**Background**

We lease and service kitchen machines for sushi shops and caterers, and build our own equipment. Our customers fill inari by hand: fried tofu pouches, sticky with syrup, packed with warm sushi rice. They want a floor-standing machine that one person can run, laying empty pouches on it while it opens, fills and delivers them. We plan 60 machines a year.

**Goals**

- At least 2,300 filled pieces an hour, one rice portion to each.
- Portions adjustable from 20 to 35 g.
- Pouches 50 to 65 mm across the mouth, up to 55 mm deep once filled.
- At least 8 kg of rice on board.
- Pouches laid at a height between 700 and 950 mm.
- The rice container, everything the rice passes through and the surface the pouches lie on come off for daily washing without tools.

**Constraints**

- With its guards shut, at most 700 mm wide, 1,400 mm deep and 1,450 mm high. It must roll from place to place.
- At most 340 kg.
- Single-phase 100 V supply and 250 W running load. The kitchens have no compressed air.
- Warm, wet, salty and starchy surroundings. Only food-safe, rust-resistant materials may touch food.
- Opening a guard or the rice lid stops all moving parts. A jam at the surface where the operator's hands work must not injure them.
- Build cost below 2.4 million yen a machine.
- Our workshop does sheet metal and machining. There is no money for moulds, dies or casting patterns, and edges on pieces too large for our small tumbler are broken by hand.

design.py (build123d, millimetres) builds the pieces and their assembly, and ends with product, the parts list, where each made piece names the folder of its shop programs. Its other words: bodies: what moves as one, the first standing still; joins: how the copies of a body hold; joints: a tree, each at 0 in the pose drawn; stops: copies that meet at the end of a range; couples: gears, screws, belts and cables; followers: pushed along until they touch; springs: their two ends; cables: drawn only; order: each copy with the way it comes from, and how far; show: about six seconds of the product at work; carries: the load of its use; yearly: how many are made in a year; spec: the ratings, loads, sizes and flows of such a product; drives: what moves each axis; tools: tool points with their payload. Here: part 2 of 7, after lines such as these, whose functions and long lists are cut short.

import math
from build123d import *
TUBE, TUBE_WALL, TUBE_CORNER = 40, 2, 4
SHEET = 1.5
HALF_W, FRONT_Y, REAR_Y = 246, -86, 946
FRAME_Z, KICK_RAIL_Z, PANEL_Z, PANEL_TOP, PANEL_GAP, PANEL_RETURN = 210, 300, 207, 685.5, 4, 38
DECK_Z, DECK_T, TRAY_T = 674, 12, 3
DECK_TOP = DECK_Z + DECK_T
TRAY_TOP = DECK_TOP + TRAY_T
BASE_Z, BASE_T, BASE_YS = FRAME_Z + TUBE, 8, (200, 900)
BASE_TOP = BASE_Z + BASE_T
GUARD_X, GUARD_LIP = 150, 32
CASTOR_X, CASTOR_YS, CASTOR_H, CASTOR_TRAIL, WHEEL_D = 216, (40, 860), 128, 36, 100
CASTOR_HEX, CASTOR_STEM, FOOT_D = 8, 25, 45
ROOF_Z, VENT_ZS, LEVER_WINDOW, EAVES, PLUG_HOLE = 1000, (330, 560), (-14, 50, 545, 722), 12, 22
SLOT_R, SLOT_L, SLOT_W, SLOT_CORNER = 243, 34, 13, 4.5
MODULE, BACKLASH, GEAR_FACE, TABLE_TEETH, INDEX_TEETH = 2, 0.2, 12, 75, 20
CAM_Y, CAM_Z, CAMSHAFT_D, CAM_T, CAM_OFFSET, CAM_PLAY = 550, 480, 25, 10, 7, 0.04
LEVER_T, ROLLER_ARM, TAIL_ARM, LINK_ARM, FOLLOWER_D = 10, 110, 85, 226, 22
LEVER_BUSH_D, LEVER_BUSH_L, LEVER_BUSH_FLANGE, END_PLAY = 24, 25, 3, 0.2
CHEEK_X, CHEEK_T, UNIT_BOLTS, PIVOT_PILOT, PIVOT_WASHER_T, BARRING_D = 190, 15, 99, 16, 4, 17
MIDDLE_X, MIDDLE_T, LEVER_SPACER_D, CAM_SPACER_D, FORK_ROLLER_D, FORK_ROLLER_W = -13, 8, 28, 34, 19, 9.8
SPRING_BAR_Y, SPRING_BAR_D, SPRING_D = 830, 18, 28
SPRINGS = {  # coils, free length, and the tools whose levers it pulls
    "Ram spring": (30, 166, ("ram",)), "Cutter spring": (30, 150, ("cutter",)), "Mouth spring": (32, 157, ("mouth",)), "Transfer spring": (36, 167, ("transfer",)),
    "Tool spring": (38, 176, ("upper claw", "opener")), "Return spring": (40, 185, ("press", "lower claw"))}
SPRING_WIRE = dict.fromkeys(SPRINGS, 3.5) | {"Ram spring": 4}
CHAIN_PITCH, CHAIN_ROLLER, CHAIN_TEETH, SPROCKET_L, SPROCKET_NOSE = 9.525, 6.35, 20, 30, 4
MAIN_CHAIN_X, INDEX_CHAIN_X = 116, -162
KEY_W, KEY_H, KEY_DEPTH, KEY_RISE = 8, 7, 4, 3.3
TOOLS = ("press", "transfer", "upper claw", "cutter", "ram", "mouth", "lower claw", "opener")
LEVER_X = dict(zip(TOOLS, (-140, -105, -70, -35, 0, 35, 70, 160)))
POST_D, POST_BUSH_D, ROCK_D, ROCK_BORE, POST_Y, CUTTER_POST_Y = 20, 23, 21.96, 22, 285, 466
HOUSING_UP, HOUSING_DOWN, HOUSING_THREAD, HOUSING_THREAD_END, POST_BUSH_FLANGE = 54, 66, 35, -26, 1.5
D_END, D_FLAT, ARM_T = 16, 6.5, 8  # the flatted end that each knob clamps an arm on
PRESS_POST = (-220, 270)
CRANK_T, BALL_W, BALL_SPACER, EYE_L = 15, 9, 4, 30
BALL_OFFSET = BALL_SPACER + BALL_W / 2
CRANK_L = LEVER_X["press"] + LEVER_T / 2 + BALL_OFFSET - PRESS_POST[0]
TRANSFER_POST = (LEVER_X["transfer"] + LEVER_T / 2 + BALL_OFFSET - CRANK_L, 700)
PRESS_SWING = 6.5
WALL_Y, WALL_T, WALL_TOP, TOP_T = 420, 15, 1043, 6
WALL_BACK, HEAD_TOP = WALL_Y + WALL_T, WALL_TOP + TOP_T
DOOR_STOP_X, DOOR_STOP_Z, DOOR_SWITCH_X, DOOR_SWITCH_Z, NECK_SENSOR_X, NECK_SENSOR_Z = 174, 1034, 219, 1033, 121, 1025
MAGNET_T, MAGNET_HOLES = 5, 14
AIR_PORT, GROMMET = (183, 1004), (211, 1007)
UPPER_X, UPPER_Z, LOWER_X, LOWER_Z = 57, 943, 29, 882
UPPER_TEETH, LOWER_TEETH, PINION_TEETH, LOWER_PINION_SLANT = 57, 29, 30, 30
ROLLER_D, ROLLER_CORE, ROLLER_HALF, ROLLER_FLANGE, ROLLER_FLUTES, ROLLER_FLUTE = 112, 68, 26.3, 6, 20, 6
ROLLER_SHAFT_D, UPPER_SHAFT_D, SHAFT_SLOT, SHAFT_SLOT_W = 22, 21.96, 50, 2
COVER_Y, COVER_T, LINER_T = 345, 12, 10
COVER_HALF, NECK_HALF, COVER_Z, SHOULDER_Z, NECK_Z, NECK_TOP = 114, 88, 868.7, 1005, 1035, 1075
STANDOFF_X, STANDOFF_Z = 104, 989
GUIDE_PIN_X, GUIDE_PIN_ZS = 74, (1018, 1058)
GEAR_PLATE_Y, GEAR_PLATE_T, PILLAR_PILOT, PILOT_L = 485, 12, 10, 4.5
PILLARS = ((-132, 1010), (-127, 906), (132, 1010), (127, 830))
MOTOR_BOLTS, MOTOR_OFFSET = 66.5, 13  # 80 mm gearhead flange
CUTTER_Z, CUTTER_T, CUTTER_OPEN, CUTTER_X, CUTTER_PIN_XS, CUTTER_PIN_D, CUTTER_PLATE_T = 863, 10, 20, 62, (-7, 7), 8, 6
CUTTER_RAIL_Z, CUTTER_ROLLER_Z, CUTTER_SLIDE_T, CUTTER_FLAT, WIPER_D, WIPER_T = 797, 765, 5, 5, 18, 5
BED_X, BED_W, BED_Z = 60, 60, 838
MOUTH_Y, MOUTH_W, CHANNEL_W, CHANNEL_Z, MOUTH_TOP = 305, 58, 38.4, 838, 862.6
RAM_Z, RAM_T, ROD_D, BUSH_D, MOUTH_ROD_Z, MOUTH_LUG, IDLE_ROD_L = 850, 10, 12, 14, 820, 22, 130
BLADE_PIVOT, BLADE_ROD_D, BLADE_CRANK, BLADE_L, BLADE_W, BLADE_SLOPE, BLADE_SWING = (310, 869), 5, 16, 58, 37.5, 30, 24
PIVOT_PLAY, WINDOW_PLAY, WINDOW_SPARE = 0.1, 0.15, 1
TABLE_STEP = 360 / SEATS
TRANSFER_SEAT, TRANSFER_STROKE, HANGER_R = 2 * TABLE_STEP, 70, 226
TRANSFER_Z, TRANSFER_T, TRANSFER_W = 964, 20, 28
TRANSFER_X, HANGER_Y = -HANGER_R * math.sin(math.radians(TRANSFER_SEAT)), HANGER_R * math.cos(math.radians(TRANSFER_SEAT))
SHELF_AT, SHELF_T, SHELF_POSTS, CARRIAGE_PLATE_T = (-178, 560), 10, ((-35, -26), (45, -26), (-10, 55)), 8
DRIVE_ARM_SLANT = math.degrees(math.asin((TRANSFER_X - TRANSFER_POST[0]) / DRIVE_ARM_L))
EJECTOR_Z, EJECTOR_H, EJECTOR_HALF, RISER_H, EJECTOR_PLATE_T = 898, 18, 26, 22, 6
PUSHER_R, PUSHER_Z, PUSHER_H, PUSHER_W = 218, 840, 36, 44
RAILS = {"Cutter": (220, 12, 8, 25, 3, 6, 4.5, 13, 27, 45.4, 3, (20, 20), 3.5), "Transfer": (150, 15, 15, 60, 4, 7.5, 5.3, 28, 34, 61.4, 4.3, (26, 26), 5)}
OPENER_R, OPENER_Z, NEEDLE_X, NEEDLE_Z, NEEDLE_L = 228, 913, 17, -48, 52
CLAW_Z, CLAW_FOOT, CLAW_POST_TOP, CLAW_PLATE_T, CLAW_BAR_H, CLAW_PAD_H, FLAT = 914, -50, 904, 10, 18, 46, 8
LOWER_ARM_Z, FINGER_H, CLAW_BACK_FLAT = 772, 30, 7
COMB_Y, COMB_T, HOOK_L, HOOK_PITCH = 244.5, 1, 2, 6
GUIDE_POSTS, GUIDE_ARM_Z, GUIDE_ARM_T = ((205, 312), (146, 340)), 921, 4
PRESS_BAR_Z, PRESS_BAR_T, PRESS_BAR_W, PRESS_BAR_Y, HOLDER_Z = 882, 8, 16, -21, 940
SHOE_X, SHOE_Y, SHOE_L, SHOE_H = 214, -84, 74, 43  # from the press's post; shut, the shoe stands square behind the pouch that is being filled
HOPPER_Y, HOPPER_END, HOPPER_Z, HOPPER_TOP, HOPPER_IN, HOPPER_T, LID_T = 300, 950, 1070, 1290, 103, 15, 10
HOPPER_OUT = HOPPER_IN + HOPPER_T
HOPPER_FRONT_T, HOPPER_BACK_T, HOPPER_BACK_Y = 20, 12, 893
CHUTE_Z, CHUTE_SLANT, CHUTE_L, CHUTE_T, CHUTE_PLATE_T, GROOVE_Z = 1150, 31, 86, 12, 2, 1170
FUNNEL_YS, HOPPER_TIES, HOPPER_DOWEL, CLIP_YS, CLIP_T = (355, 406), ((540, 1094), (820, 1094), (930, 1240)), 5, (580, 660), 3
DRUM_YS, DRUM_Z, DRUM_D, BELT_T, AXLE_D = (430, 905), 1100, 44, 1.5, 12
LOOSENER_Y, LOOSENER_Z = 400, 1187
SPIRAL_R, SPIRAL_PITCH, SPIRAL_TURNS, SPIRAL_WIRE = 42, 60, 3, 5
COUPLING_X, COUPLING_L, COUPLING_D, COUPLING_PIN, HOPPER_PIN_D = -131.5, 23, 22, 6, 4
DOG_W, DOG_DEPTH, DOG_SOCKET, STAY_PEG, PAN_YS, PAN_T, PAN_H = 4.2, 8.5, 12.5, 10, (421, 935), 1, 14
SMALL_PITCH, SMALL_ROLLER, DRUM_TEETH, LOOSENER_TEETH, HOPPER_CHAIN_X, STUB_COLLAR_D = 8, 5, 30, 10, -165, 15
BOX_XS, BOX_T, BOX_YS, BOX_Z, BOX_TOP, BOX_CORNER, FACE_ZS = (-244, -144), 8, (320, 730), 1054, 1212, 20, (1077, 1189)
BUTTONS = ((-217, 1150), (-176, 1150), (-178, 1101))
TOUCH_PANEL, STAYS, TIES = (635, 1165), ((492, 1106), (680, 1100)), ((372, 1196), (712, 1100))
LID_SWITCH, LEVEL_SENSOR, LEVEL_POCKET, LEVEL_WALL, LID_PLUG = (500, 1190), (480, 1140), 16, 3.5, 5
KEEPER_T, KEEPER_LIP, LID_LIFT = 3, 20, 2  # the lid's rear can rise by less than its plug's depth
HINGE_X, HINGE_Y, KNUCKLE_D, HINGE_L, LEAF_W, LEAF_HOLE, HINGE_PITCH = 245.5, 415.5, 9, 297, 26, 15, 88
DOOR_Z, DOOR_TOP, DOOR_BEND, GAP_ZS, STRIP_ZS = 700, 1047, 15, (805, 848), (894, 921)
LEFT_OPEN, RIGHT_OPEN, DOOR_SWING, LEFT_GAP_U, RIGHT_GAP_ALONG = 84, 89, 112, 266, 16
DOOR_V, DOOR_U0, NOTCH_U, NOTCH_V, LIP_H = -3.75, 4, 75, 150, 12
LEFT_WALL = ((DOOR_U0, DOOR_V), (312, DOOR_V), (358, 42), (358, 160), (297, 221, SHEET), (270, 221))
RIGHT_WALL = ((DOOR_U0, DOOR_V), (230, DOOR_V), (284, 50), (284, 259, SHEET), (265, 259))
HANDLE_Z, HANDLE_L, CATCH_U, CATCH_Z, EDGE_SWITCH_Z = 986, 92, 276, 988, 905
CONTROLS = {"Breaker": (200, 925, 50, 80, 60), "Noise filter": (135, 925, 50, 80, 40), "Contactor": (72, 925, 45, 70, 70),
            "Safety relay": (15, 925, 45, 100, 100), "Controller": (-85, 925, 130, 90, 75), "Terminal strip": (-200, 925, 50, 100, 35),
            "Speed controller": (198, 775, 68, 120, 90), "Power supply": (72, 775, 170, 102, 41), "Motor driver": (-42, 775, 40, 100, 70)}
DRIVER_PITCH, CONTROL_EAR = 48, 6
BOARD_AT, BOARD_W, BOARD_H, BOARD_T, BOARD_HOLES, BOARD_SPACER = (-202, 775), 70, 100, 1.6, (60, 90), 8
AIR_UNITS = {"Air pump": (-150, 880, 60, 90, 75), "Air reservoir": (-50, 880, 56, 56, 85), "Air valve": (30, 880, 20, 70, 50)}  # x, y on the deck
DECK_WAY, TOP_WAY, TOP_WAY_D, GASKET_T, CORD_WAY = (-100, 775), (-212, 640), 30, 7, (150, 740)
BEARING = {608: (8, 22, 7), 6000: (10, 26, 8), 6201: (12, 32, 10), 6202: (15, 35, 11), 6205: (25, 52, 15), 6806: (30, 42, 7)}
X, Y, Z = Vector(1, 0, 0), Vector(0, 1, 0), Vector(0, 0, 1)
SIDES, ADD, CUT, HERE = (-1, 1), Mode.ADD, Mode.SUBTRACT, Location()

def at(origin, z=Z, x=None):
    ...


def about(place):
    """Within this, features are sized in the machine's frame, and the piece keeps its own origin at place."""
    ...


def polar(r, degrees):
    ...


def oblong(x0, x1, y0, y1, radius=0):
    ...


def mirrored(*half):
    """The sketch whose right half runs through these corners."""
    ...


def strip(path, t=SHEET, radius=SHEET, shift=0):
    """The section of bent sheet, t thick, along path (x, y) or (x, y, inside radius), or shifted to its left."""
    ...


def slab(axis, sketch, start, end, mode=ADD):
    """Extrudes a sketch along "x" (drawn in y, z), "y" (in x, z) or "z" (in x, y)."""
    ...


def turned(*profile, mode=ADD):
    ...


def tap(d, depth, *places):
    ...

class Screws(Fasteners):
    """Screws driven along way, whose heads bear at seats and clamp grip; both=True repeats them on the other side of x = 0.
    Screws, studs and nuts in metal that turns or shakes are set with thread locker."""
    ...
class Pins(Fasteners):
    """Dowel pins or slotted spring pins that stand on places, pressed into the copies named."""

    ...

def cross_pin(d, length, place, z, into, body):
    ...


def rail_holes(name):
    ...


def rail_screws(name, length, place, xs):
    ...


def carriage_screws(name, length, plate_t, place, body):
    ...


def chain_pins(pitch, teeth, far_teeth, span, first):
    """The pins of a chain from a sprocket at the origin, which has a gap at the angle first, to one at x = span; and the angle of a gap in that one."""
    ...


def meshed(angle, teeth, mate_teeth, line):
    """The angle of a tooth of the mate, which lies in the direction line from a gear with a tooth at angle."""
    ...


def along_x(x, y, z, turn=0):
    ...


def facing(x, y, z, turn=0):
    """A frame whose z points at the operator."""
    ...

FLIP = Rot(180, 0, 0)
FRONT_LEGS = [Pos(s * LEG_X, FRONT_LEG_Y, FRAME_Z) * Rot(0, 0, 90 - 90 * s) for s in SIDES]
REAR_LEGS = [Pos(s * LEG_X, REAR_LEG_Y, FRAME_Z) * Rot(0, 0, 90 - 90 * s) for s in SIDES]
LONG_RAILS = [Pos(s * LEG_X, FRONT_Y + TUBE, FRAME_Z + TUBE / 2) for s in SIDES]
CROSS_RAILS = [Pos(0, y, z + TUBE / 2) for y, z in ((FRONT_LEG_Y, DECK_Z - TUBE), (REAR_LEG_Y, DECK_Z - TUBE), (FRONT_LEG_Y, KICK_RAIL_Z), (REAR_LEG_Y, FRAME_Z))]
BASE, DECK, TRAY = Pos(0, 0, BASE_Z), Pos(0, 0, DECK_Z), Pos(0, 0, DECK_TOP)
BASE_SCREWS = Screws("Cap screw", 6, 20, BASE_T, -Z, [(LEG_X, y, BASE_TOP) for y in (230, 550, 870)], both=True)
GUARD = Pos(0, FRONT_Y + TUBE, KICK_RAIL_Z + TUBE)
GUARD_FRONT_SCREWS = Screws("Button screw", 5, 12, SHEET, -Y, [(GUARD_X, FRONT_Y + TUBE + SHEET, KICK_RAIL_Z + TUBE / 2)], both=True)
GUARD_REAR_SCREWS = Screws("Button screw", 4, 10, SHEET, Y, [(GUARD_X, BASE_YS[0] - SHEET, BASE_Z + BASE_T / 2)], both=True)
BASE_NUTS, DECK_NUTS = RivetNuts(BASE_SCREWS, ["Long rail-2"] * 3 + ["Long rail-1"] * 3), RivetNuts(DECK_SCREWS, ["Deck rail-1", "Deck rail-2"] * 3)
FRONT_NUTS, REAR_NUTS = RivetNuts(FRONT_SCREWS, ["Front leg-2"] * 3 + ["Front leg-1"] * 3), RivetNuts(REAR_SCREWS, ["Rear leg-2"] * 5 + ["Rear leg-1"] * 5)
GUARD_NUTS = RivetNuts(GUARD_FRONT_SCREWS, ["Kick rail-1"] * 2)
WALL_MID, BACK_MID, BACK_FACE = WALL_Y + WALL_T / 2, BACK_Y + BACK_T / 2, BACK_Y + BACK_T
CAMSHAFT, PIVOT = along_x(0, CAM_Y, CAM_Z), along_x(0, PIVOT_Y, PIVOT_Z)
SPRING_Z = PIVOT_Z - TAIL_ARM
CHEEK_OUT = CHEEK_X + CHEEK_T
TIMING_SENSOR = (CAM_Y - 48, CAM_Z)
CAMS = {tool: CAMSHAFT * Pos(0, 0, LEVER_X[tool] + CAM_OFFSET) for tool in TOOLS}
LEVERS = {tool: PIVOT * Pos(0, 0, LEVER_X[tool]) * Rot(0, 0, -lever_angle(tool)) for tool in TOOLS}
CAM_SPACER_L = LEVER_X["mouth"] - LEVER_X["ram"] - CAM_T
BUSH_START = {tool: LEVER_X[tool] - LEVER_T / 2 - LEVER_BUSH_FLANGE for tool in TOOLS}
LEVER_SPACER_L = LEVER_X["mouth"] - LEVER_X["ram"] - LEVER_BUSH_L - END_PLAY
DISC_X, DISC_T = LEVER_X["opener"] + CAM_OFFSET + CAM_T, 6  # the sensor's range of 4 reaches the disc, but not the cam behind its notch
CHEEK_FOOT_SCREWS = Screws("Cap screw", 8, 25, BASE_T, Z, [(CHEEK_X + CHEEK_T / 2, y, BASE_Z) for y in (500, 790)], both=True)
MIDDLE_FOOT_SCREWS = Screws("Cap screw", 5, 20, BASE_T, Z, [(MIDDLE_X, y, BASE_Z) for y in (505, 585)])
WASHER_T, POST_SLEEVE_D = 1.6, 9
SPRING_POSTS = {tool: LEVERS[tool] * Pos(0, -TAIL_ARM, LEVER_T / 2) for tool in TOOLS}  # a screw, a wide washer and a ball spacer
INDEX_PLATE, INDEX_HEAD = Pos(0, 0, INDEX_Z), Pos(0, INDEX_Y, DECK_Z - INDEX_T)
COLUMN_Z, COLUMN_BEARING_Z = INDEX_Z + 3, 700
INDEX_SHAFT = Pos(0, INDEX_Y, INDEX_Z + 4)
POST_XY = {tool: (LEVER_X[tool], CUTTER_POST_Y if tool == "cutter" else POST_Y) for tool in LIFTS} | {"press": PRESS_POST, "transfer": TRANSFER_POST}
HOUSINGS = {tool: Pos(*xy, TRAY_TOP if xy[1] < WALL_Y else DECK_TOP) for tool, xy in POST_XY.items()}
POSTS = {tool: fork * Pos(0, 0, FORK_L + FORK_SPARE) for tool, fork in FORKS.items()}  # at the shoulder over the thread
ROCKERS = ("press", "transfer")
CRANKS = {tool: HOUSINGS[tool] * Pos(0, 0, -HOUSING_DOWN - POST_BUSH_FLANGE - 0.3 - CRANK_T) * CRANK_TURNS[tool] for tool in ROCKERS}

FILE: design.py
CRANK_PINS = [Pins(5, 36, [CRANKS[tool] * at((0, 18, CRANK_T / 2), -Y)], [f"Crank-{k + 1}", f"{tool.capitalize()} shaft-1"], tool, sprung=True) for k, tool in enumerate(ROCKERS)]
LEVER_BALLS = {tool: LEVERS[tool] * Pos(0, LINK_ARM, LEVER_T / 2 + BALL_OFFSET) for tool in ROCKERS}
CRANK_BALLS = {tool: CRANKS[tool] * Pos(CRANK_L, 0, -BALL_OFFSET) * FLIP for tool in ROCKERS}
BALLS = [(balls[tool], body) for tool in ROCKERS for balls, body in ((LEVER_BALLS, f"{tool} lever"), (CRANK_BALLS, tool))]
BALL_SCREWS = [Screws("Cap screw", 6, 22, BALL_W + BALL_SPACER, -Z, [(0, 0, BALL_W / 2)], ball, body) for ball, body in BALLS]
LINK_WAY = {tool: (CRANK_BALLS[tool].position - LEVER_BALLS[tool].position).normalized() for tool in ROCKERS}
LINK_ROD_L = {tool: round((CRANK_BALLS[tool].position - LEVER_BALLS[tool].position).length) - 2 * (EYE_L - 10) for tool in ROCKERS}
EYES = [at(balls[tool].position, LINK_WAY[tool] * s, LINK_WAY[tool].cross(across).normalized()) for tool in ROCKERS for balls, s, across in ((LEVER_BALLS, 1, X), (CRANK_BALLS, -1, Z))]

# Rice feed
COVER, LINER = Pos(0, COVER_Y, UPPER_Z), Pos(0, WALL_Y - LINER_T, UPPER_Z)
LINER_Y, COVER_BACK = WALL_Y - LINER_T, COVER_Y + COVER_T
GEAR_PLATE = Pos(0, GEAR_PLATE_Y, UPPER_Z)
GEAR_PLATE_BACK = GEAR_PLATE_Y + GEAR_PLATE_T
UPPER_TURNS = (meshed(SHAFT_SLOT, UPPER_TEETH, UPPER_TEETH, 180), SHAFT_SLOT)
LOWER_TURNS = (0, meshed(0, LOWER_TEETH, LOWER_TEETH, 0))
UPPER_SEAT_Y, LOWER_SEAT_Y = WALL_BACK - BEARING[6202][2], WALL_BACK - BEARING[6000][2]
UPPER_SHAFTS = [facing(s * UPPER_X, UPPER_SEAT_Y, UPPER_Z, turn) for s, turn in zip(SIDES, UPPER_TURNS)]
LOWER_SHAFTS = [facing(s * LOWER_X, LOWER_SEAT_Y, LOWER_Z, turn) for s, turn in zip(SIDES, LOWER_TURNS)]
UPPER_GEAR_L, LOWER_GEAR_L, UPPER_PIN_Z, LOWER_PIN_Z, LOWER_TEETH_Z, GEAR_BAY = 49, 49, 30, 38, 17, GEAR_PLATE_Y - WALL_BACK
LOWER_FLUTE_ZS = (LOWER_SEAT_Y - LINER_Y + 0.5, LOWER_SEAT_Y - COVER_BACK - 0.5)
UPPER_GEARS = [shaft * Pos(0, 0, -BEARING[6202][2] - UPPER_GEAR_L) for shaft in UPPER_SHAFTS]
LOWER_GEARS = [shaft * Pos(0, 0, -BEARING[6000][2] - LOWER_GEAR_L) for shaft in LOWER_SHAFTS]
ROLLER_START = UPPER_SEAT_Y - LINER_Y + 0.2
ROLLER_HALVES = [shaft * half for shaft in UPPER_SHAFTS for half in (Pos(0, 0, ROLLER_START), Pos(0, 0, ROLLER_START + 2 * ROLLER_HALF) * FLIP)]
UPPER_MOTOR_AT = (UPPER_X + MODULE * (UPPER_TEETH + PINION_TEETH) / 2, UPPER_Z)
LOWER_MOTOR_AT = tuple(Vector(-LOWER_X, LOWER_Z) + Vector(*polar(MODULE * (LOWER_TEETH + PINION_TEETH) / 2, 180 + LOWER_PINION_SLANT)))[:2]
PINION_TURNS = (meshed(UPPER_TURNS[1], UPPER_TEETH, PINION_TEETH, 0), meshed(LOWER_TURNS[0], LOWER_TEETH, PINION_TEETH, 180 + LOWER_PINION_SLANT))
ROLLER_MOTORS = [facing(x, GEAR_PLATE_BACK, z, turn) for (x, z), turn in ((UPPER_MOTOR_AT, 0), (LOWER_MOTOR_AT, 180))]
ROLLER_OUTPUTS = [facing(x, GEAR_PLATE_BACK, z, turn) for (x, z), turn in zip((UPPER_MOTOR_AT, LOWER_MOTOR_AT), PINION_TURNS)]
PINIONS = [ROLLER_OUTPUTS[0] * Pos(0, 0, 15), ROLLER_OUTPUTS[1] * Pos(0, 0, 42) * FLIP]
HANDS = ("left", "right")
GEAR_PINS = [cross_pin(4, 28, gear, UPPER_PIN_Z, [f"Upper gear-{k + 1}", f"Upper shaft-{k + 1}"], f"upper {HANDS[k]}") for k, gear in enumerate(UPPER_GEARS)]
GEAR_PINS += [cross_pin(3, 20, gear, LOWER_PIN_Z, [f"Lower gear-{k + 1}", f"Lower shaft-{k + 1}"], f"lower {HANDS[k]}") for k, gear in enumerate(LOWER_GEARS)]
PINION_SCREWS = [Screws("Set screw", 5, 8, 0, -X, [(14.5, 0, 20)], place, body) for place, body in zip(PINIONS, ("upper motor", "lower motor"))]
ROLLER_MOTOR_SCREWS = [Screws("Cap screw", 6, 55, 46, Z, [(MOTOR_OFFSET + s * MOTOR_BOLTS / 2, t * MOTOR_BOLTS / 2, -46) for s in SIDES for t in SIDES], place) for place in ROLLER_MOTORS]
PILLAR_FRONT_SCREWS = Screws("Button screw", 6, 20, WALL_T - PILOT_L, Y, [(x, WALL_Y, z) for x, z in PILLARS])
PILLAR_REAR_SCREWS = Screws("Button screw", 6, 20, GEAR_PLATE_T - PILOT_L, -Y, [(x, GEAR_PLATE_BACK, z) for x, z in PILLARS])
STANDOFF_SCREWS = Screws("Cap screw", 6, 25, WALL_T, -Y, [(STANDOFF_X, WALL_BACK, STANDOFF_Z)], both=True)
# For washing, the strap lifts off behind these heads; then cover, guides, rollers, cutters and liner slide off forward
STRAP_T = 2
STRAP_SCREWS = Screws("Button screw", 5, 12, 0, Y, [(STANDOFF_X, COVER_Y - STRAP_T - 0.2, STANDOFF_Z)], both=True)
RICE_GUIDES = [Pos(0, (COVER_BACK + LINER_Y) / 2, UPPER_Z) * Rot(0, 0, 90 - 90 * s) for s in SIDES]
GUIDE_PINS = Pins(6, 30, [facing(s * GUIDE_PIN_X, WALL_Y, z) for s in SIDES for z in GUIDE_PIN_ZS], ["Roller liner-1"])
NECK_WINDOW_L = 43
NECK_WINDOWS = [guide * at((NECK_HALF - 2, 0, NECK_SENSOR_Z - UPPER_Z), -X) for guide in RICE_GUIDES]

# Cutter, mouth and ram
GAP, RAM_THREAD, CUTTER_STUB_D, CUTTER_STUB, CUTTER_PEG = 0.4, 9.5, 6, 24, 6
CUTTER_YS = (352, WALL_Y - 0.1)
CUTTERS = [Pos(s * CUTTER_X, CUTTER_YS[1], CUTTER_Z) for s in SIDES]
CUTTER_RAIL = at((0, WALL_BACK, CUTTER_RAIL_Z), Y, X)
CUTTER_CARRIAGES = [CUTTER_RAIL * Pos(s * CUTTER_X, 0, 0) for s in SIDES]
CUTTER_SLIDE_Y = WALL_BACK + RAILS["Cutter"][7]
CUTTER_SLIDES = [Pos(s * CUTTER_X, CUTTER_SLIDE_Y, CUTTER_Z) for s in SIDES]
CUTTER_PINS = [slide * facing(x, 0, 0) for slide in CUTTER_SLIDES for x in CUTTER_PIN_XS]
CUTTER_ROLLERS = [at((s * CUTTER_X, CUTTER_SLIDE_Y + CUTTER_SLIDE_T, CUTTER_ROLLER_Z), Y) for s in SIDES]
CUTTER_RAIL_SCREWS = rail_screws("Cutter", 8, CUTTER_RAIL, [x for x in rail_holes("Cutter") if abs(abs(x) - CUTTER_X) > 20])
CUTTER_SLIDE_SCREWS = [carriage_screws("Cutter", 8, CUTTER_SLIDE_T, place, f"{hand} cutter") for place, hand in zip(CUTTER_CARRIAGES, HANDS)]
CUTTER_PEGS = [Pins(5, 12, [Pos(s * (CUTTER_X + 22), COVER_BACK + 2.6, CUTTER_Z + CUTTER_T / 2 - CUTTER_PEG)], [f"{hand.capitalize()} cutter-1"], f"{hand} cutter")
               for s, hand in zip(SIDES, HANDS)]  # they run behind the roller cover, and keep the cutters on their pins
CUTTER_PLATE_Y = CUTTER_POST_Y - CUTTER_FLAT - CUTTER_PLATE_T
CUTTER_PLATE, CUTTER_PLATE_Z, CUTTER_POST_TOP = Pos(0, CUTTER_PLATE_Y, CUTTER_ROLLER_Z), 746, 778
CUTTER_SCREWS = Screws("Cap screw", 5, 16, 2 * CUTTER_FLAT, -Y, [(LEVER_X["cutter"], CUTTER_POST_Y + CUTTER_FLAT, z) for z in (755, 770)], body="cutter")
BEDS = [Pos(s * BED_X, WALL_Y, BED_Z) for s in SIDES]
BED_SCREWS = Screws("Cap screw", 5, 25, WALL_T, -Y, [(BED_X + dx, WALL_BACK, BED_Z + 9) for dx in (-15, 15)], both=True)
MOUTH, RAM = Pos(0, MOUTH_Y, CHANNEL_Z), Pos(0, WALL_Y - GAP, RAM_Z)
MOUTH_FLOOR, MOUTH_WALL_X, LID_H = 5, (MOUTH_W + CHANNEL_W) / 4, 12
RODS = [(0, RAM_Z), (LEVER_X["mouth"], MOUTH_ROD_Z), (-LEVER_X["mouth"], MOUTH_ROD_Z)]
MOUTH_LID_SCREWS = Screws("Cap screw", 4, 20, LID_H, -Z, [(MOUTH_WALL_X, y, MOUTH_TOP + LID_H) for y in (320, 335)], body="mouth", both=True)
MOUTH_SOCKET = 4  # the rods' ends locate the mouth
MOUTH_SCREWS = Screws("Thumb screw", 6, 30, MOUTH_LUG + WASHER_T - MOUTH_SOCKET, Y, [(x, WALL_Y - GAP - MOUTH_LUG - WASHER_T, z) for x, z in RODS[1:]], body="mouth")
BLADE_SCREWS = Screws("Button screw", 3, 10, SHEET, Z, [(MOUTH_WALL_X, MOUTH_Y + 14, CHANNEL_Z - MOUTH_FLOOR - SHEET)], body="mouth", both=True)
RAM_ROD_L = POSTS["ram"].position.Y - (WALL_Y - GAP)
BLADE_LEG, TONGUE_TOP = MOUTH_W / 2 + BLADE_ROD_D + 0.5, BLADE_PIVOT[1] - (BLADE_ROD_D + PIVOT_PLAY) / 2
BLADE = along_x(0, *BLADE_PIVOT, BLADE_SLOPE)

# Stations
OPENER = Rot(0, 0, -TABLE_STEP) * Pos(0, OPENER_R, OPENER_Z)
OPENER_POST = tuple((OPENER.inverse() * Pos(*POST_XY["opener"])).position)[:2]
NEEDLE_BAR_Z, NEEDLE_BAR_H, OPENER_BODY_H, SHIELD_Y, SHIELD_X = -17, 13, 30, 60, 27
OPENER_BODY_SCREWS = Screws("Cap screw", 4, 20, ARM_T, Z, [(8, 28, 0)], OPENER, "opener", both=True)
NEEDLE_BAR_SCREWS = Screws("Countersunk screw", 4, 35, ARM_T - NEEDLE_BAR_Z, Z, [(7, 2, NEEDLE_BAR_Z)], OPENER, "opener", both=True)
OPENER_PAD_SCREW = Screws("Button screw", 4, 25, 16, Y, [(0, -8, NEEDLE_BAR_Z + NEEDLE_BAR_H / 2)], OPENER, "opener")
SHIELD_BLOCK_SCREWS = Screws("Countersunk screw", 4, 16, ARM_T, -Z, [(SHIELD_X + dx, SHIELD_Y - 10, ARM_T) for dx in (-7, 7)], OPENER, "opener")
SHIELD_SCREWS = Screws("Button screw", 4, 10, SHEET, -Y, [(SHIELD_X + dx, SHIELD_Y + SHEET, -18) for dx in (-7, 7)], OPENER, "opener")
CLAW = Pos(0, POST_Y - FLAT - CLAW_PLATE_T, CLAW_Z)
CLAW_BAR_D, CLAW_BLOCK_H = 32, 20
CLAW_BAR_SCREWS = Screws("Button screw", 5, 40, CLAW_BAR_D, Y, [(x, -CLAW_BAR_D, CLAW_BAR_H / 2) for x in (-31, -10, 10, 31)], CLAW, "upper claw")
CLAW_PAD_SCREWS = Screws("Countersunk screw", 4, 50, CLAW_BAR_H + CLAW_BLOCK_H, -Z, [(0, y, CLAW_BAR_H + CLAW_BLOCK_H) for y in (-25, -14)], CLAW, "upper claw")
BUMPER_AT = (-33, 33)
BUMPER_SCREW = Screws("Countersunk screw", 4, 20, 12, Y, [(BUMPER_AT[0], -12, BUMPER_AT[1])], CLAW, "upper claw")
CLAW_SCREWS = Screws("Thumb screw", 5, 20, FLAT + CLAW_BACK_FLAT, -Y, [(LEVER_X["upper claw"], POST_Y + CLAW_BACK_FLAT, z) for z in (873, 895)], body="upper claw")
UPPER_COMB, LOWER_COMB = Pos(0, COMB_Y, CLAW_Z - CLAW_PAD_H), Pos(0, COMB_Y, LOWER_ARM_Z + ARM_T + FINGER_H)
UPPER_COMB_SCREWS = Screws("Button screw", 3, 8, COMB_T, -Y, [(24, COMB_T, 17.5)], UPPER_COMB, "upper claw", both=True)
LOWER_COMB_SCREWS = Screws("Button screw", 3, 8, COMB_T, -Y, [(6, COMB_T, -7)], LOWER_COMB, "lower claw", both=True)
FINGER = Pos(0, SLOT_R, LOWER_ARM_Z + ARM_T)
FINGER_SCREWS = Screws("Cap screw", 4, 20, ARM_T, Z, [(7, 0, -ARM_T)], FINGER, "lower claw", both=True)
LOWER_ARM_SCREW = Screws("Cap screw", 8, 16, 2.5, -Z, [(*POST_XY["lower claw"], LOWER_ARM_Z + ARM_T + 2)], body="lower claw")
GUIDE_ARM, MOUTH_GUIDE_X, MOUTH_GUIDE_T = Pos(*GUIDE_POSTS[1], GUIDE_ARM_Z), 48, 8
GUIDE_POST_SCREWS = Screws("Cap screw", 8, 30, DECK_T + TRAY_T, Z, [(*p, DECK_Z) for p in GUIDE_POSTS])
MOUTH_GUIDE = Pos(MOUTH_GUIDE_X, 325, 887)
MOUTH_GUIDE_FOOT, WINDOW_R = 855, BLADE_ROD_D / 2 + WINDOW_PLAY
CRANK_HOME, CRANK_HIGH = (pivot + arm for pivot, arm in zip(BLADE_PIVOT, polar(BLADE_CRANK, BLADE_SWING / 2)))
CRANK_LOW = 2 * BLADE_PIVOT[1] - CRANK_HIGH - WINDOW_PLAY
MOUTH_GUIDE_SCREWS = Screws("Button screw", 4, 12, GUIDE_ARM_T, -X, [(GUIDE_ARM_T, s * 6, 0) for s in SIDES], MOUTH_GUIDE)
PRESS = Pos(*PRESS_POST, PRESS_BAR_Z) * Rot(0, 0, -PRESS_SWING)
HOLDER_H, DROP_XS = HOLDER_Z - PRESS_BAR_Z, (-18, 18)
HOLDER_SCREWS = Screws("Countersunk screw", 5, 20, ARM_T, -Z, [(x, PRESS_BAR_Y, HOLDER_H + ARM_T) for x in (-10, 10)], PRESS, "press")
PRESS_BAR_SCREWS = Screws("Countersunk screw", 5, 16, PRESS_BAR_T, Z, [(x, PRESS_BAR_Y, 0) for x in (-10, 10)], PRESS, "press")
NOSE_SCREWS = Screws("Countersunk screw", 4, 16, PRESS_BAR_T, -Z, [(x, PRESS_BAR_Y, PRESS_BAR_T) for x in (25, 36)], PRESS, "press")
SHOE_SCREWS = Screws("Countersunk screw", 5, 20, PRESS_BAR_T, -Z, [(SHOE_X + s * 18, SHOE_Y, PRESS_BAR_T) for s in SIDES], PRESS, "press")

# Transfer
SHELF_Z = DECK_TOP + GUIDE_ARM_Z - TRAY_TOP
SHELF = Pos(*SHELF_AT, SHELF_Z) * Rot(0, 0, TRANSFER_SEAT - 90)  # x runs along the stroke
TRANSFER_RAIL, CARRIAGE_PLATE = SHELF * Pos(0, 0, SHELF_T), Pos(*SHELF_AT, TRANSFER_Z - CARRIAGE_PLATE_T)
SHELF_SCREWS = Screws("Countersunk screw", 8, 25, SHELF_T, -Z, [(*p, SHELF_T) for p in SHELF_POSTS], SHELF)
SHELF_POST_SCREWS = Screws("Cap screw", 8, 25, DECK_T, Z, [(*p, DECK_Z - SHELF_Z) for p in SHELF_POSTS], SHELF)
TRANSFER_RAIL_SCREWS = rail_screws("Transfer", 16, TRANSFER_RAIL, rail_holes("Transfer")[::2])
CARRIAGE_SCREWS = carriage_screws("Transfer", 12, CARRIAGE_PLATE_T, TRANSFER_RAIL, "pusher")
TRANSFER_ARM, TRANSFER_ARM_YS = Pos(TRANSFER_X, HANGER_Y, TRANSFER_Z), (470, 486, 584)
TRANSFER_ARM_SCREWS = Screws("Countersunk screw", 6, 30, TRANSFER_T, -Z, [(TRANSFER_X, y, TRANSFER_Z + TRANSFER_T) for y in TRANSFER_ARM_YS], body="pusher")
DRIVE_ARM = Pos(*TRANSFER_POST, TRANSFER_Z + TRANSFER_T + 2) * Rot(0, 0, DRIVE_ARM_SLANT)
TRANSFER_PINS = [cross_pin(6, 36, DRIVE_ARM, CRANK_T / 2, ["Drive arm-1", "Transfer shaft-1"], "transfer"),
                 cross_pin(5, TRANSFER_W, TRANSFER_ARM, TRANSFER_T / 2, ["Transfer arm-1", "Hanger-1"], "pusher")]
EJECTOR = Rot(0, 0, TRANSFER_SEAT) * Pos(0, HANGER_R, EJECTOR_Z)  # y points out along the seat
EJECTOR_TOP = EJECTOR_H + RISER_H + EJECTOR_PLATE_T
EJECTOR_YS, STEM_YS, STEM_FOOT, FLAP_T, FACE_T, SIDE_T = (-26, 4), (8, 20), PUSHER_Z + PUSHER_H - EJECTOR_Z, 2, 10, 3
HANGER_SCREW = Screws("Countersunk screw", 8, 20, EJECTOR_PLATE_T, Z, [(0, 0, EJECTOR_TOP - EJECTOR_PLATE_T)], EJECTOR, "pusher")
RISER_SCREWS = Screws("Button screw", 5, 40, EJECTOR_PLATE_T + RISER_H, -Z, [(x, -17, EJECTOR_TOP) for x in (10, 20.5)], EJECTOR, "pusher")
FLAP_SCREWS = Screws("Cap screw", 4, 35, EJECTOR_YS[1] - EJECTOR_YS[0] + FLAP_T - 1, -Y, [(x, EJECTOR_YS[1] - 1, 11) for x in (-11, 1)], EJECTOR, "pusher")
EJECTOR_SIDE_SCREWS, STEM_SCREWS = (Screws("Button screw", 4, 8, SIDE_T, -X, [(EJECTOR_HALF + SIDE_T, *spot) for spot in spots], EJECTOR, "pusher", both=True)
                                    for spots in (((-9, 4.5), (-2, 12)), ((14, -2), (14, 9))))
PUSHER_SCREWS = Screws("Countersunk screw", 4, 45, PUSHER_H, Z, [(12, sum(STEM_YS) / 2, STEM_FOOT - PUSHER_H)], EJECTOR, "pusher", both=True)

# Hopper and drive box. For washing, the clips are turned down and the hopper slides 12 to the right, off its stays and couplings;
# four thumb screws free the service side, and drums, belt and loosener come out
HOPPER = Pos(0, HOPPER_Y, HOPPER_Z)
HOPPER_SIDES = [Pos(s * (HOPPER_IN + HOPPER_T / 2), HOPPER_Y, HOPPER_Z) for s in SIDES]
HOPPER_RAILS = [Pos(s * (HOPPER_IN + HOPPER_T / 2), WALL_BACK, HEAD_TOP) for s in SIDES]
CHUTE = Pos(0, HOPPER_Y, CHUTE_Z) * Rot(CHUTE_SLANT, 0, 0)
BELT_BED, BED_T = Pos(0, sum(DRUM_YS) / 2, DRUM_Z + DRUM_D / 2), 12
FUNNELS = [Pos(0, sum(FUNNEL_YS) / 2, NECK_TOP + 2) * Rot(0, 0, 90 - 90 * s) for s in SIDES]
SCRAPER, SCRAPER_SPOT = Pos(0, FUNNEL_YS[1], NECK_TOP + 1), (FUNNEL_YS[1] + 4, NECK_TOP + 5.5)
SCRAPER_EDGE = (SCRAPER.inverse() * Pos(0, DRUM_YS[0], DRUM_Z) * Pos(0, *polar(DRUM_D / 2 + BELT_T + 0.1, 205))).position
SCRAPER_SECTION = (0, 0), (8.5, 0), (8.5, 4), (SCRAPER_EDGE.Y, SCRAPER_EDGE.Z), (0, SCRAPER_EDGE.Z)
PAN = Pos(0, PAN_YS[0], HEAD_TOP)


def hopper_screws(spots, d=5, length=30, plate_t=0):
    return Screws("Button screw", d, length, HOPPER_T + plate_t, X, [(-HOPPER_OUT - plate_t, y, z) for y, z in spots])


def hopper_dowels(spots, into, d=HOPPER_DOWEL):
    """They stand in a panel's right end, and locate the service side."""
    return Pins(d, 20, [along_x(HOPPER_IN - 12, y, z) for y, z in spots], [into])


FRONT_SPOTS = [(HOPPER_Y + HOPPER_FRONT_T / 2, z) for z in (1190, 1270)]
CHUTE_SPOTS, CHUTE_DOWELS = ([tuple((CHUTE * Pos(0, CHUTE_T / 2, -down)).position)[1:] for down in downs] for downs in ((10, 28), (19, 45)))
BED_SPOTS, BACK_SPOTS = [(y, DRUM_Z + DRUM_D / 2 - BED_T / 2) for y in (540, 820)], [(HOPPER_BACK_Y + HOPPER_BACK_T / 2, z) for z in (1150, 1270)]
HOPPER_FRONT_SCREWS, BELT_BED_SCREWS, HOPPER_BACK_SCREWS, HOPPER_TIE_SCREWS = map(hopper_screws, (FRONT_SPOTS, BED_SPOTS, BACK_SPOTS, HOPPER_TIES))
CHUTE_SCREWS, CHUTE_PLATES = hopper_screws(CHUTE_SPOTS, plate_t=CHUTE_PLATE_T), [Pos(s * (HOPPER_OUT + CHUTE_PLATE_T / 2), *CHUTE_SPOTS[0]) for s in SIDES]
CHUTE_PLATE_SCREWS = Screws("Button screw", 5, 16, CHUTE_PLATE_T, -X, [(HOPPER_OUT + CHUTE_PLATE_T, *spot) for spot in CHUTE_SPOTS])
SCRAPER_SCREW = hopper_screws([SCRAPER_SPOT], 4, 25)
HOPPER_DOWELS = {name: hopper_dowels(spots, f"{name}-1") for name, spots in (("Hopper front", FRONT_SPOTS[:1]), ("Chute", CHUTE_DOWELS), ("Belt bed", BED_SPOTS), ("Hopper back", BACK_SPOTS))}
HOPPER_DOWELS["Scraper"] = hopper_dowels([SCRAPER_SPOT], "Scraper-1", 4)
FRONT_INSERT = along_x(HOPPER_IN, *FRONT_SPOTS[1]) * FLIP
SERVICE_SCREWS = Screws("Thumb screw", 5, 20, HOPPER_T, -X, [(HOPPER_OUT, *spot) for spot in (*HOPPER_TIES, FRONT_SPOTS[1])])
FUNNEL_SCREWS = [Screws("Button screw", 4, 25, HOPPER_T, -X, [(HOPPER_OUT, s * 12, 9) for s in SIDES], funnel) for funnel in FUNNELS]
HOPPER_RAIL_SCREWS = Screws("Cap screw", 6, 20, TOP_T, Z, [(HOPPER_IN + HOPPER_T / 2, y, WALL_TOP) for y in (540, 700)], both=True)
HOPPER_CLIPS = [along_x(HOPPER_OUT, y, HOPPER_Z - 10) for y in CLIP_YS]
CLIP_SCREWS = Screws("Thumb screw", 5, 12, CLIP_T, -X, [(HOPPER_OUT + CLIP_T, y, HOPPER_Z - 10) for y in CLIP_YS])
HOPPER_AXES = [(DRUM_YS[0], DRUM_Z), (DRUM_YS[1], DRUM_Z), (LOOSENER_Y, LOOSENER_Z)]
HOPPER_LINE = math.degrees(math.atan2(LOOSENER_Z - DRUM_Z, LOOSENER_Y - DRUM_YS[0]))

HOPPER_PINS, HOPPER_GAP = chain_pins(SMALL_PITCH, DRUM_TEETH, LOOSENER_TEETH, math.hypot(LOOSENER_Z - DRUM_Z, LOOSENER_Y - DRUM_YS[0]), 90 - HOPPER_LINE)
FRONT_DRUM, REAR_DRUM, LOOSENER = (along_x(0, *axis, turn) for axis, turn in zip(HOPPER_AXES, (90, 0, HOPPER_LINE + HOPPER_GAP)))
SPOKE_XS = [SPIRAL_PITCH * (k - SPIRAL_TURNS / 2) for k in range(SPIRAL_TURNS + 1)]
SPROCKET_PIN = -11
HOPPER_SHAFT_PINS = [cross_pin(HOPPER_PIN_D, COUPLING_D, place, z, into, body) for place, z, into, body in (
    (FRONT_DRUM, HOPPER_CHAIN_X + SPROCKET_PIN, ["Drum sprocket-1", "Hopper motor output-1"], "conveyor"),
    (LOOSENER, HOPPER_CHAIN_X + SPROCKET_PIN, ["Loosener sprocket-1", "Loosener stub-1"], "loosener"),
    (FRONT_DRUM, COUPLING_X - COUPLING_PIN, ["Coupling-1", "Hopper motor output-1"], "conveyor"),
    (LOOSENER, COUPLING_X - COUPLING_PIN, ["Coupling-2", "Loosener stub-1"], "loosener"),
    (FRONT_DRUM, COUPLING_X + COUPLING_PIN, ["Coupling-1"], "conveyor"),
    (LOOSENER, COUPLING_X + COUPLING_PIN, ["Coupling-2"], "loosener"))]
LID_TAB = Pos(-HOPPER_OUT, LID_SWITCH[0], HOPPER_TOP)
LID_TAB_SCREWS = Screws("Button screw", 4, 20, LID_T, X, [(-LID_T, s * 10, LID_T / 2) for s in SIDES], LID_TAB)
LID_MAGNET = at((-HOPPER_OUT - LID_T, *LID_SWITCH), -X, Y)
LID_KEEPERS = [Pos(s * (HOPPER_IN + HOPPER_T / 2), HOPPER_END, HOPPER_TOP) for s in SIDES]
LID_KEEPER_SCREWS = Screws("Button screw", 5, 16, KEEPER_T, -Y, [(HOPPER_IN + HOPPER_T / 2, HOPPER_END + KEEPER_T, HOPPER_TOP - down) for down in (12, 28)], both=True)
BOX = Pos(sum(BOX_XS) / 2, BOX_YS[0], BOX_Z)
BOX_IN = (BOX_XS[0] + BOX_T, BOX_XS[1] - BOX_T)
BOX_MIDS = (BOX_XS[0] + BOX_T / 2, BOX_XS[1] - BOX_T / 2)
HOPPER_MOTOR = along_x(BOX_IN[0], DRUM_YS[0], DRUM_Z)
HOPPER_MOTOR_SCREWS = Screws("Countersunk screw", 5, 16, BOX_T, Z, [(s * 24, t * 22, -BOX_T) for s in SIDES for t in SIDES], HOPPER_MOTOR)
BOX_FOOT_SCREWS = Screws("Cap screw", 4, 16, TOP_T, Z, [(x, y, WALL_TOP) for x in BOX_MIDS for y in (520, 670)])
TIE_SCREWS = [Screws("Countersunk screw", 5, 16, BOX_T, way, [(x, *p) for p in TIES]) for x, way in zip(BOX_XS, (X, -X))]
STAY_SCREWS = Screws("Cap screw", 6, 16, BOX_T, X, [(BOX_IN[1], *stay) for stay in STAYS])
FACE_SCREWS = Screws("Button screw", 3, 8, SHEET, Y, [(x, BOX_YS[0] - SHEET, z) for x in BOX_MIDS for z in (1083, 1183)])
TOUCH_AT = at((BOX_XS[0], *TOUCH_PANEL), -X, Y)
TOUCH_SCREWS = Screws("Button screw", 4, 12, 5, -Z, [(66, 0, 5)], TOUCH_AT, both=True)

# Doors: in a door's frame x is u, and y is v on the left door, -v on the right
HINGE_Z = (DOOR_Z + DOOR_TOP) / 2
DOOR_HANDS = (1, -1)
DOORS = [Pos(-hand * HINGE_X, HINGE_Y, 0) * Rot(0, 0, -90 - hand * opened) for hand, opened in zip(DOOR_HANDS, (LEFT_OPEN, RIGHT_OPEN))]
DOOR_BODIES = ("left door", "right door")
HINGE_TURNS = (Pos(0, 0, HINGE_Z), Pos(0, 0, HINGE_Z) * FLIP)
HINGE_ZS = [HINGE_Z + k * HINGE_PITCH for k in (-1, 0, 1)]
FIXED_LEAF_ZS = [*HINGE_ZS, *(HINGE_Z + s * (HINGE_L / 2 - 14) for s in SIDES)]
HINGE_SCREWS = Screws("Button screw", 4, 10, SHEET, Y, [(HINGE_X - LEAF_HOLE, WALL_Y - SHEET, z) for z in FIXED_LEAF_ZS], both=True)
LEAF_SCREWS = [Screws("Button screw", 4, 8, 2 * SHEET, Y * hand, [(LEAF_HOLE, hand * (DOOR_V - SHEET / 2), z) for z in HINGE_ZS], door, body)
               for hand, door, body in zip(DOOR_HANDS, DOORS, DOOR_BODIES)]
STRIP_SCREW = Screws("Button screw", 4, 8, 2 * SHEET, -Y, [(269, DOOR_V + 1.5 * SHEET, sum(STRIP_ZS) / 2)], DOORS[0], "left door")
LEFT_BEVEL = Pos(*LEFT_WALL[3], 0) * Rot(0, 0, 45)  # x points out through the wall, y along it
RIGHT_FRONT = Pos(RIGHT_WALL[2][0], 0, 0)
RIGHT_BEVEL = Pos(RIGHT_WALL[1][0], -DOOR_V, 0) * Rot(0, 0, math.degrees(math.atan2(RIGHT_WALL[2][0] - RIGHT_WALL[1][0], RIGHT_WALL[2][1] - DOOR_V)))
HANDLES = [DOORS[0] * LEFT_BEVEL * Pos(SHEET / 2, 60, HANDLE_Z), DOORS[1] * RIGHT_FRONT * Pos(SHEET / 2, -241, HANDLE_Z)]
HANDLE_SCREWS = [Screws("Button screw", 4, 10, SHEET, X, [(-SHEET, 0, s * HANDLE_L / 2) for s in SIDES], place, body) for place, body in zip(HANDLES, DOOR_BODIES)]
CATCHES = [door * at((CATCH_U, hand * (wall[-1][1] + SHEET / 2), CATCH_Z), Y * hand) for door, hand, wall in zip(DOORS, DOOR_HANDS, (LEFT_WALL, RIGHT_WALL))]
CATCH_SCREWS = [Screws("Button screw", 3, 5, SHEET, Z, [(0, s * 16, -SHEET) for s in SIDES], place, body) for place, body in zip(CATCHES, DOOR_BODIES)]
# the interlock behind the doors' meeting edges: it drops out when either has opened about 1.5 degrees, and the gap is 17
EDGES = [Pos(0, 0, EDGE_SWITCH_Z - CATCH_Z) * catch * Pos(0, 0, -SHEET) * FLIP for catch in CATCHES]
EDGE_SCREWS = [Screws("Button screw", 3, 5, SHEET, Z, [(0, s * 16, -SHEET) for s in SIDES], place, body) for place, body in zip(EDGES, DOOR_BODIES)]
MAGNETS = [*(door * at((DOOR_U0, hand * (HINGE_X - DOOR_SWITCH_X), DOOR_SWITCH_Z), -X) for door, hand in zip(DOORS, DOOR_HANDS)), LID_MAGNET]
MAGNET_SCREWS = [Screws("Button screw", 3, length, MAGNET_T + wall, -Z, [(s * MAGNET_HOLES / 2, 0, MAGNET_T) for s in SIDES], place, body)
                 for place, (length, wall, body) in zip(MAGNETS, (*((10, SHEET, body) for body in DOOR_BODIES), (12, 0, "frame")))]
MAGNET_NUTS = [place * Pos(0, 0, -screws.grip) * FLIP for screws in MAGNET_SCREWS[:2] for place in screws.places]
POUCH_SENSOR = DOORS[1] * RIGHT_FRONT * Pos(-SHEET / 2, -148, 869)
POUCH_SENSOR_SCREWS = Screws("Button screw", 4, 8, SHEET, -X, [(SHEET, s * 13, 0) for s in SIDES], POUCH_SENSOR, "right door")
PIECE_SENSOR = DOORS[1] * RIGHT_BEVEL * Pos(-SHEET / 2, -22, 990)
PIECE_SENSOR_SCREWS = Screws("Button screw", 3, 6, SHEET, -X, [(SHEET, 3, s * 9) for s in SIDES], PIECE_SENSOR, "right door")

# Controls
CONTROL_PLACES = {name: [at((x - k * DRIVER_PITCH, BACK_FACE, z), Y, -X) for k in range(3 if name == "Motor driver" else 1)] for name, (x, z, *_) in CONTROLS.items()}
CONTROL_PLACES |= {name: [Pos(x, y, DECK_TOP)] for name, (x, y, *_) in AIR_UNITS.items()}
CONTROL_SCREWS = {name: [Screws("Button screw", 4, 10, 2, -Z, [(0, s * ((CONTROLS | AIR_UNITS)[name][3] / 2 + CONTROL_EAR), 2) for s in SIDES], place) for place in places]
                  for name, places in CONTROL_PLACES.items()}
BOARD = at((BOARD_AT[0], BACK_FACE + BOARD_SPACER, BOARD_AT[1]), Y, -X)
BOARD_SPOTS = [(s * BOARD_HOLES[0] / 2, t * BOARD_HOLES[1] / 2) for s in SIDES for t in SIDES]
BOARD_SCREWS = Screws("Cap screw", 3, 16, BOARD_T + BOARD_SPACER, -Z, [(*p, BOARD_T) for p in BOARD_SPOTS], BOARD)
EARTH_STUD, TAG_T, LOCK_WASHER_T = (0, 830), 1, 1.2
EARTH_SCREW = Screws("Cap screw", 5, 12, TAG_T + LOCK_WASHER_T, -Z, [(*EARTH_STUD, DECK_TOP + TAG_T + LOCK_WASHER_T)])


# Bearings, bushes, keys and nuts: their places, and for each bearing the copy it sits on and that one's body
def ring_places(shafts, front, rear=None):
    return [shaft * Pos(0, 0, -BEARING[front][2] - (GEAR_BAY + BEARING[rear][2] if rear else 0)) for shaft in shafts]


BEARINGS = {608: ring_places(LOWER_SHAFTS, 6000, 608), 6000: ring_places(LOWER_SHAFTS, 6000), 6201: ring_places(UPPER_SHAFTS, 6202, 6201),
            6202: [*ring_places(UPPER_SHAFTS, 6202), INDEX_SHAFT, INDEX_HEAD], 6205: [Pos(0, 0, COLUMN_Z), Pos(0, 0, COLUMN_BEARING_Z)],
            6806: [CAMSHAFT * Pos(0, 0, MIDDLE_X - BEARING[6806][2] / 2)]}
UPPER_FITS, LOWER_FITS = ([(f"{level.capitalize()} shaft-{k + 1}", f"{level} {hand}") for k, hand in enumerate(HANDS)] for level in ("upper", "lower"))
BEARING_FITS = {608: LOWER_FITS, 6000: LOWER_FITS, 6201: UPPER_FITS, 6202: UPPER_FITS + [("Index pinion-1", "geneva wheel")] * 2,
                6205: [("Column-1", "table")] * 2, 6806: [("Bearing sleeve-1", "camshaft")]}
POST_BUSHES = [housing * end for housing in HOUSINGS.values() for end in (Pos(0, 0, HOUSING_UP) * FLIP, Pos(0, 0, -HOUSING_DOWN))]
LOCK_NUTS = [Pos(*xy, DECK_Z) * FLIP for xy in POST_XY.values()]
LONG_BUSHES = [at((x, GEAR_PLATE_Y, z), Y) for x, z in RODS] + [at((s * HOPPER_IN, *axis), X * s) for s in SIDES for axis in HOPPER_AXES]
SHORT_BUSHES = [facing(x, WALL_BACK, z) for x, z in RODS]
SHORT_BUSHES += [at((BOX_IN[0], *HOPPER_AXES[2]), -X), *(at((BOX_IN[1], *axis), X) for axis in HOPPER_AXES[::2])]
LEVER_SPACERS = {"Lever spacer": (LEVER_SPACER_L, [BUSH_START[tool] + LEVER_BUSH_L + END_PLAY / 2 for tool in TOOLS[:6]]),
                 "Long lever spacer": (BUSH_START["opener"] - BUSH_START["lower claw"] - LEVER_BUSH_L - END_PLAY, [BUSH_START["lower claw"] + LEVER_BUSH_L + END_PLAY / 2]),
                 "Left lever spacer": (CHEEK_X + BUSH_START["press"] - END_PLAY, [END_PLAY / 2 - CHEEK_X]),
                 "Right lever spacer": (CHEEK_X - BUSH_START["opener"] - LEVER_BUSH_L - END_PLAY, [BUSH_START["opener"] + LEVER_BUSH_L + END_PLAY / 2])}
CAM_SPACER_XS = [LEVER_X["press"] + CAM_OFFSET - CAM_SPACER_L, *(LEVER_X[tool] + CAM_OFFSET + CAM_T for tool in TOOLS[:7] if tool != "cutter"), MAIN_CHAIN_X - SPROCKET_NOSE + SPROCKET_L]
KEY_FLOOR = Pos(CAMSHAFT_D / 2 - KEY_DEPTH, 0, 0)
CAM_KEYS = [CAMS[tool] * KEY_FLOOR for tool in TOOLS]
HOOK_SEATS = {tool: (post * Pos(0, 0, BALL_SPACER / 2)).position for tool, post in SPRING_POSTS.items()}
HOOK_SPANS = {tool: Vector(p.X, SPRING_BAR_Y, SPRING_Z) - p for tool, p in HOOK_SEATS.items()}
SPRING_L = {name: math.ceil(10 * max(HOOK_SPANS[tool].length for tool in tools)) / 10 + (POST_SLEEVE_D + SPRING_BAR_D) / 2 + SPRING_WIRE[name] for name, (*_, tools) in SPRINGS.items()}
SPRING_PLACES = {name: [at(HOOK_SEATS[tool], HOOK_SPANS[tool], X.cross(HOOK_SPANS[tool]).normalized()) * Pos(0, 0, -(POST_SLEEVE_D + SPRING_WIRE[name]) / 2) for tool in tools]
                 for name, (*_, tools) in SPRINGS.items()}
KNOB_SEATS = [Pos(*POST_XY["opener"], OPENER_Z + ARM_T), Pos(*PRESS_POST, HOLDER_Z + ARM_T), *(Pos(*xy, GUIDE_ARM_Z + GUIDE_ARM_T) for xy in GUIDE_POSTS)]
HINGES = [Pos(-hand * HINGE_X, HINGE_Y, 0) * Rot(0, 0, -90) * turn for hand, turn in zip(DOOR_HANDS, HINGE_TURNS)]
LEAF_NUTS = [place * Pos(0, 0, -2 * SHEET) * FLIP for screws in LEAF_SCREWS for place in screws.places]
STRIP_NUT = STRIP_SCREW.places[0] * Pos(0, 0, -STRIP_SCREW.grip) * FLIP
BUTTON_PLACES = [facing(x, BOX_YS[0] - SHEET, z) for x, z in BUTTONS]
SENSORS = [along_x(DISC_X + DISC_T + 1.5, *TIMING_SENSOR), LID_MAGNET * Pos(0, 0, MAGNET_T + 3), at((-HOPPER_IN - LEVEL_WALL - 0.5, *LEVEL_SENSOR), -X)]
SENSOR_NUTS = [along_x(CHEEK_OUT, *TIMING_SENSOR), *(at((BOX_IN[1], *spot), -X) for spot in (LID_SWITCH, LEVEL_SENSOR))]
SENSOR_L, LEVEL_SENSOR_L = 42, 60
GLAND = at((CORD_WAY[0], REAR_Y + PANEL_GAP, CORD_WAY[1]), Y)
PLUG = at((CORD_WAY[0], 1100, 8), Y)
AIR_ELBOW, AIR_BRANCH = facing(AIR_PORT[0], WALL_Y, AIR_PORT[1], 115), OPENER * Pos(0, 0, ARM_T + OPENER_BODY_H)


# Frame and cabinet
def tube(axis, start, end):
    half, inner = TUBE / 2, TUBE / 2 - TUBE_WALL
    slab(axis, oblong(-half, half, -half, half, TUBE_CORNER), start, end)
    slab(axis, oblong(-inner, inner, -inner, inner, TUBE_CORNER - TUBE_WALL), start, end, CUT)


def make_front_leg():
    with BuildPart() as part:
        tube("z", 0, DECK_Z - FRAME_Z)
        FRONT_NUTS.drill(FRONT_LEGS[1])
    return part.part


def make_rear_leg():
    with BuildPart() as part:
        tube("z", 0, ROOF_Z - SHEET - FRAME_Z)
        REAR_NUTS.drill(REAR_LEGS[1])
    return part.part


def make_long_rail():
    with BuildPart() as part:
        tube("y", 0, REAR_Y - FRONT_Y - 2 * TUBE)
        BASE_NUTS.drill(LONG_RAILS[1])
    return part.part


def make_kick_rail():
    with BuildPart() as part:
        tube("x", TUBE - HALF_W, HALF_W - TUBE)
        GUARD_NUTS.drill(CROSS_RAILS[2])
    return part.part


def make_deck_rail():
    with BuildPart() as part:
        tube("x", TUBE - HALF_W, HALF_W - TUBE)
        DECK_NUTS.drill(CROSS_RAILS[0])
    return part.part


def make_castor_foot():
    length = FRAME_Z - CASTOR_H - CASTOR_HEX
    with BuildPart() as part:
        turned((0, 0), (FOOT_D, 0, 1), (FOOT_D, length), (0, length))
        tap(16, CASTOR_STEM + 3, FLIP)
    return part.part


def make_base_plate():
    """Its tail shuts the cabinet's floor between the rear legs."""
    (front, rear), tail = BASE_YS, HALF_W - TUBE - PANEL_GAP
    with BuildPart() as part, about(BASE):
        slab("z", mirrored((HALF_W, front, 5), (HALF_W, rear, 5), (tail, rear, 5), (tail, REAR_Y, 5)), BASE_Z, BASE_TOP)
        BASE_SCREWS.clear()
        CHEEK_FOOT_SCREWS.clear()
        MIDDLE_FOOT_SCREWS.clear()
        GUARD_REAR_SCREWS.tap()
    return part.part


def make_chain_guard():
    """Shuts the cabinet's floor over the front arch."""
    front, rear, top = FRONT_Y + TUBE + SHEET / 2, BASE_YS[0] - SHEET / 2, KICK_RAIL_Z + TUBE - SHEET / 2
    with BuildPart() as part, about(GUARD):
        slab("x", strip([(front, top - GUARD_LIP), (front, top), (rear, top), (rear, BASE_Z + 0.5)]), 1 - HALF_W, HALF_W - 1)
        GUARD_FRONT_SCREWS.clear()
        GUARD_REAR_SCREWS.clear()
    return part.part
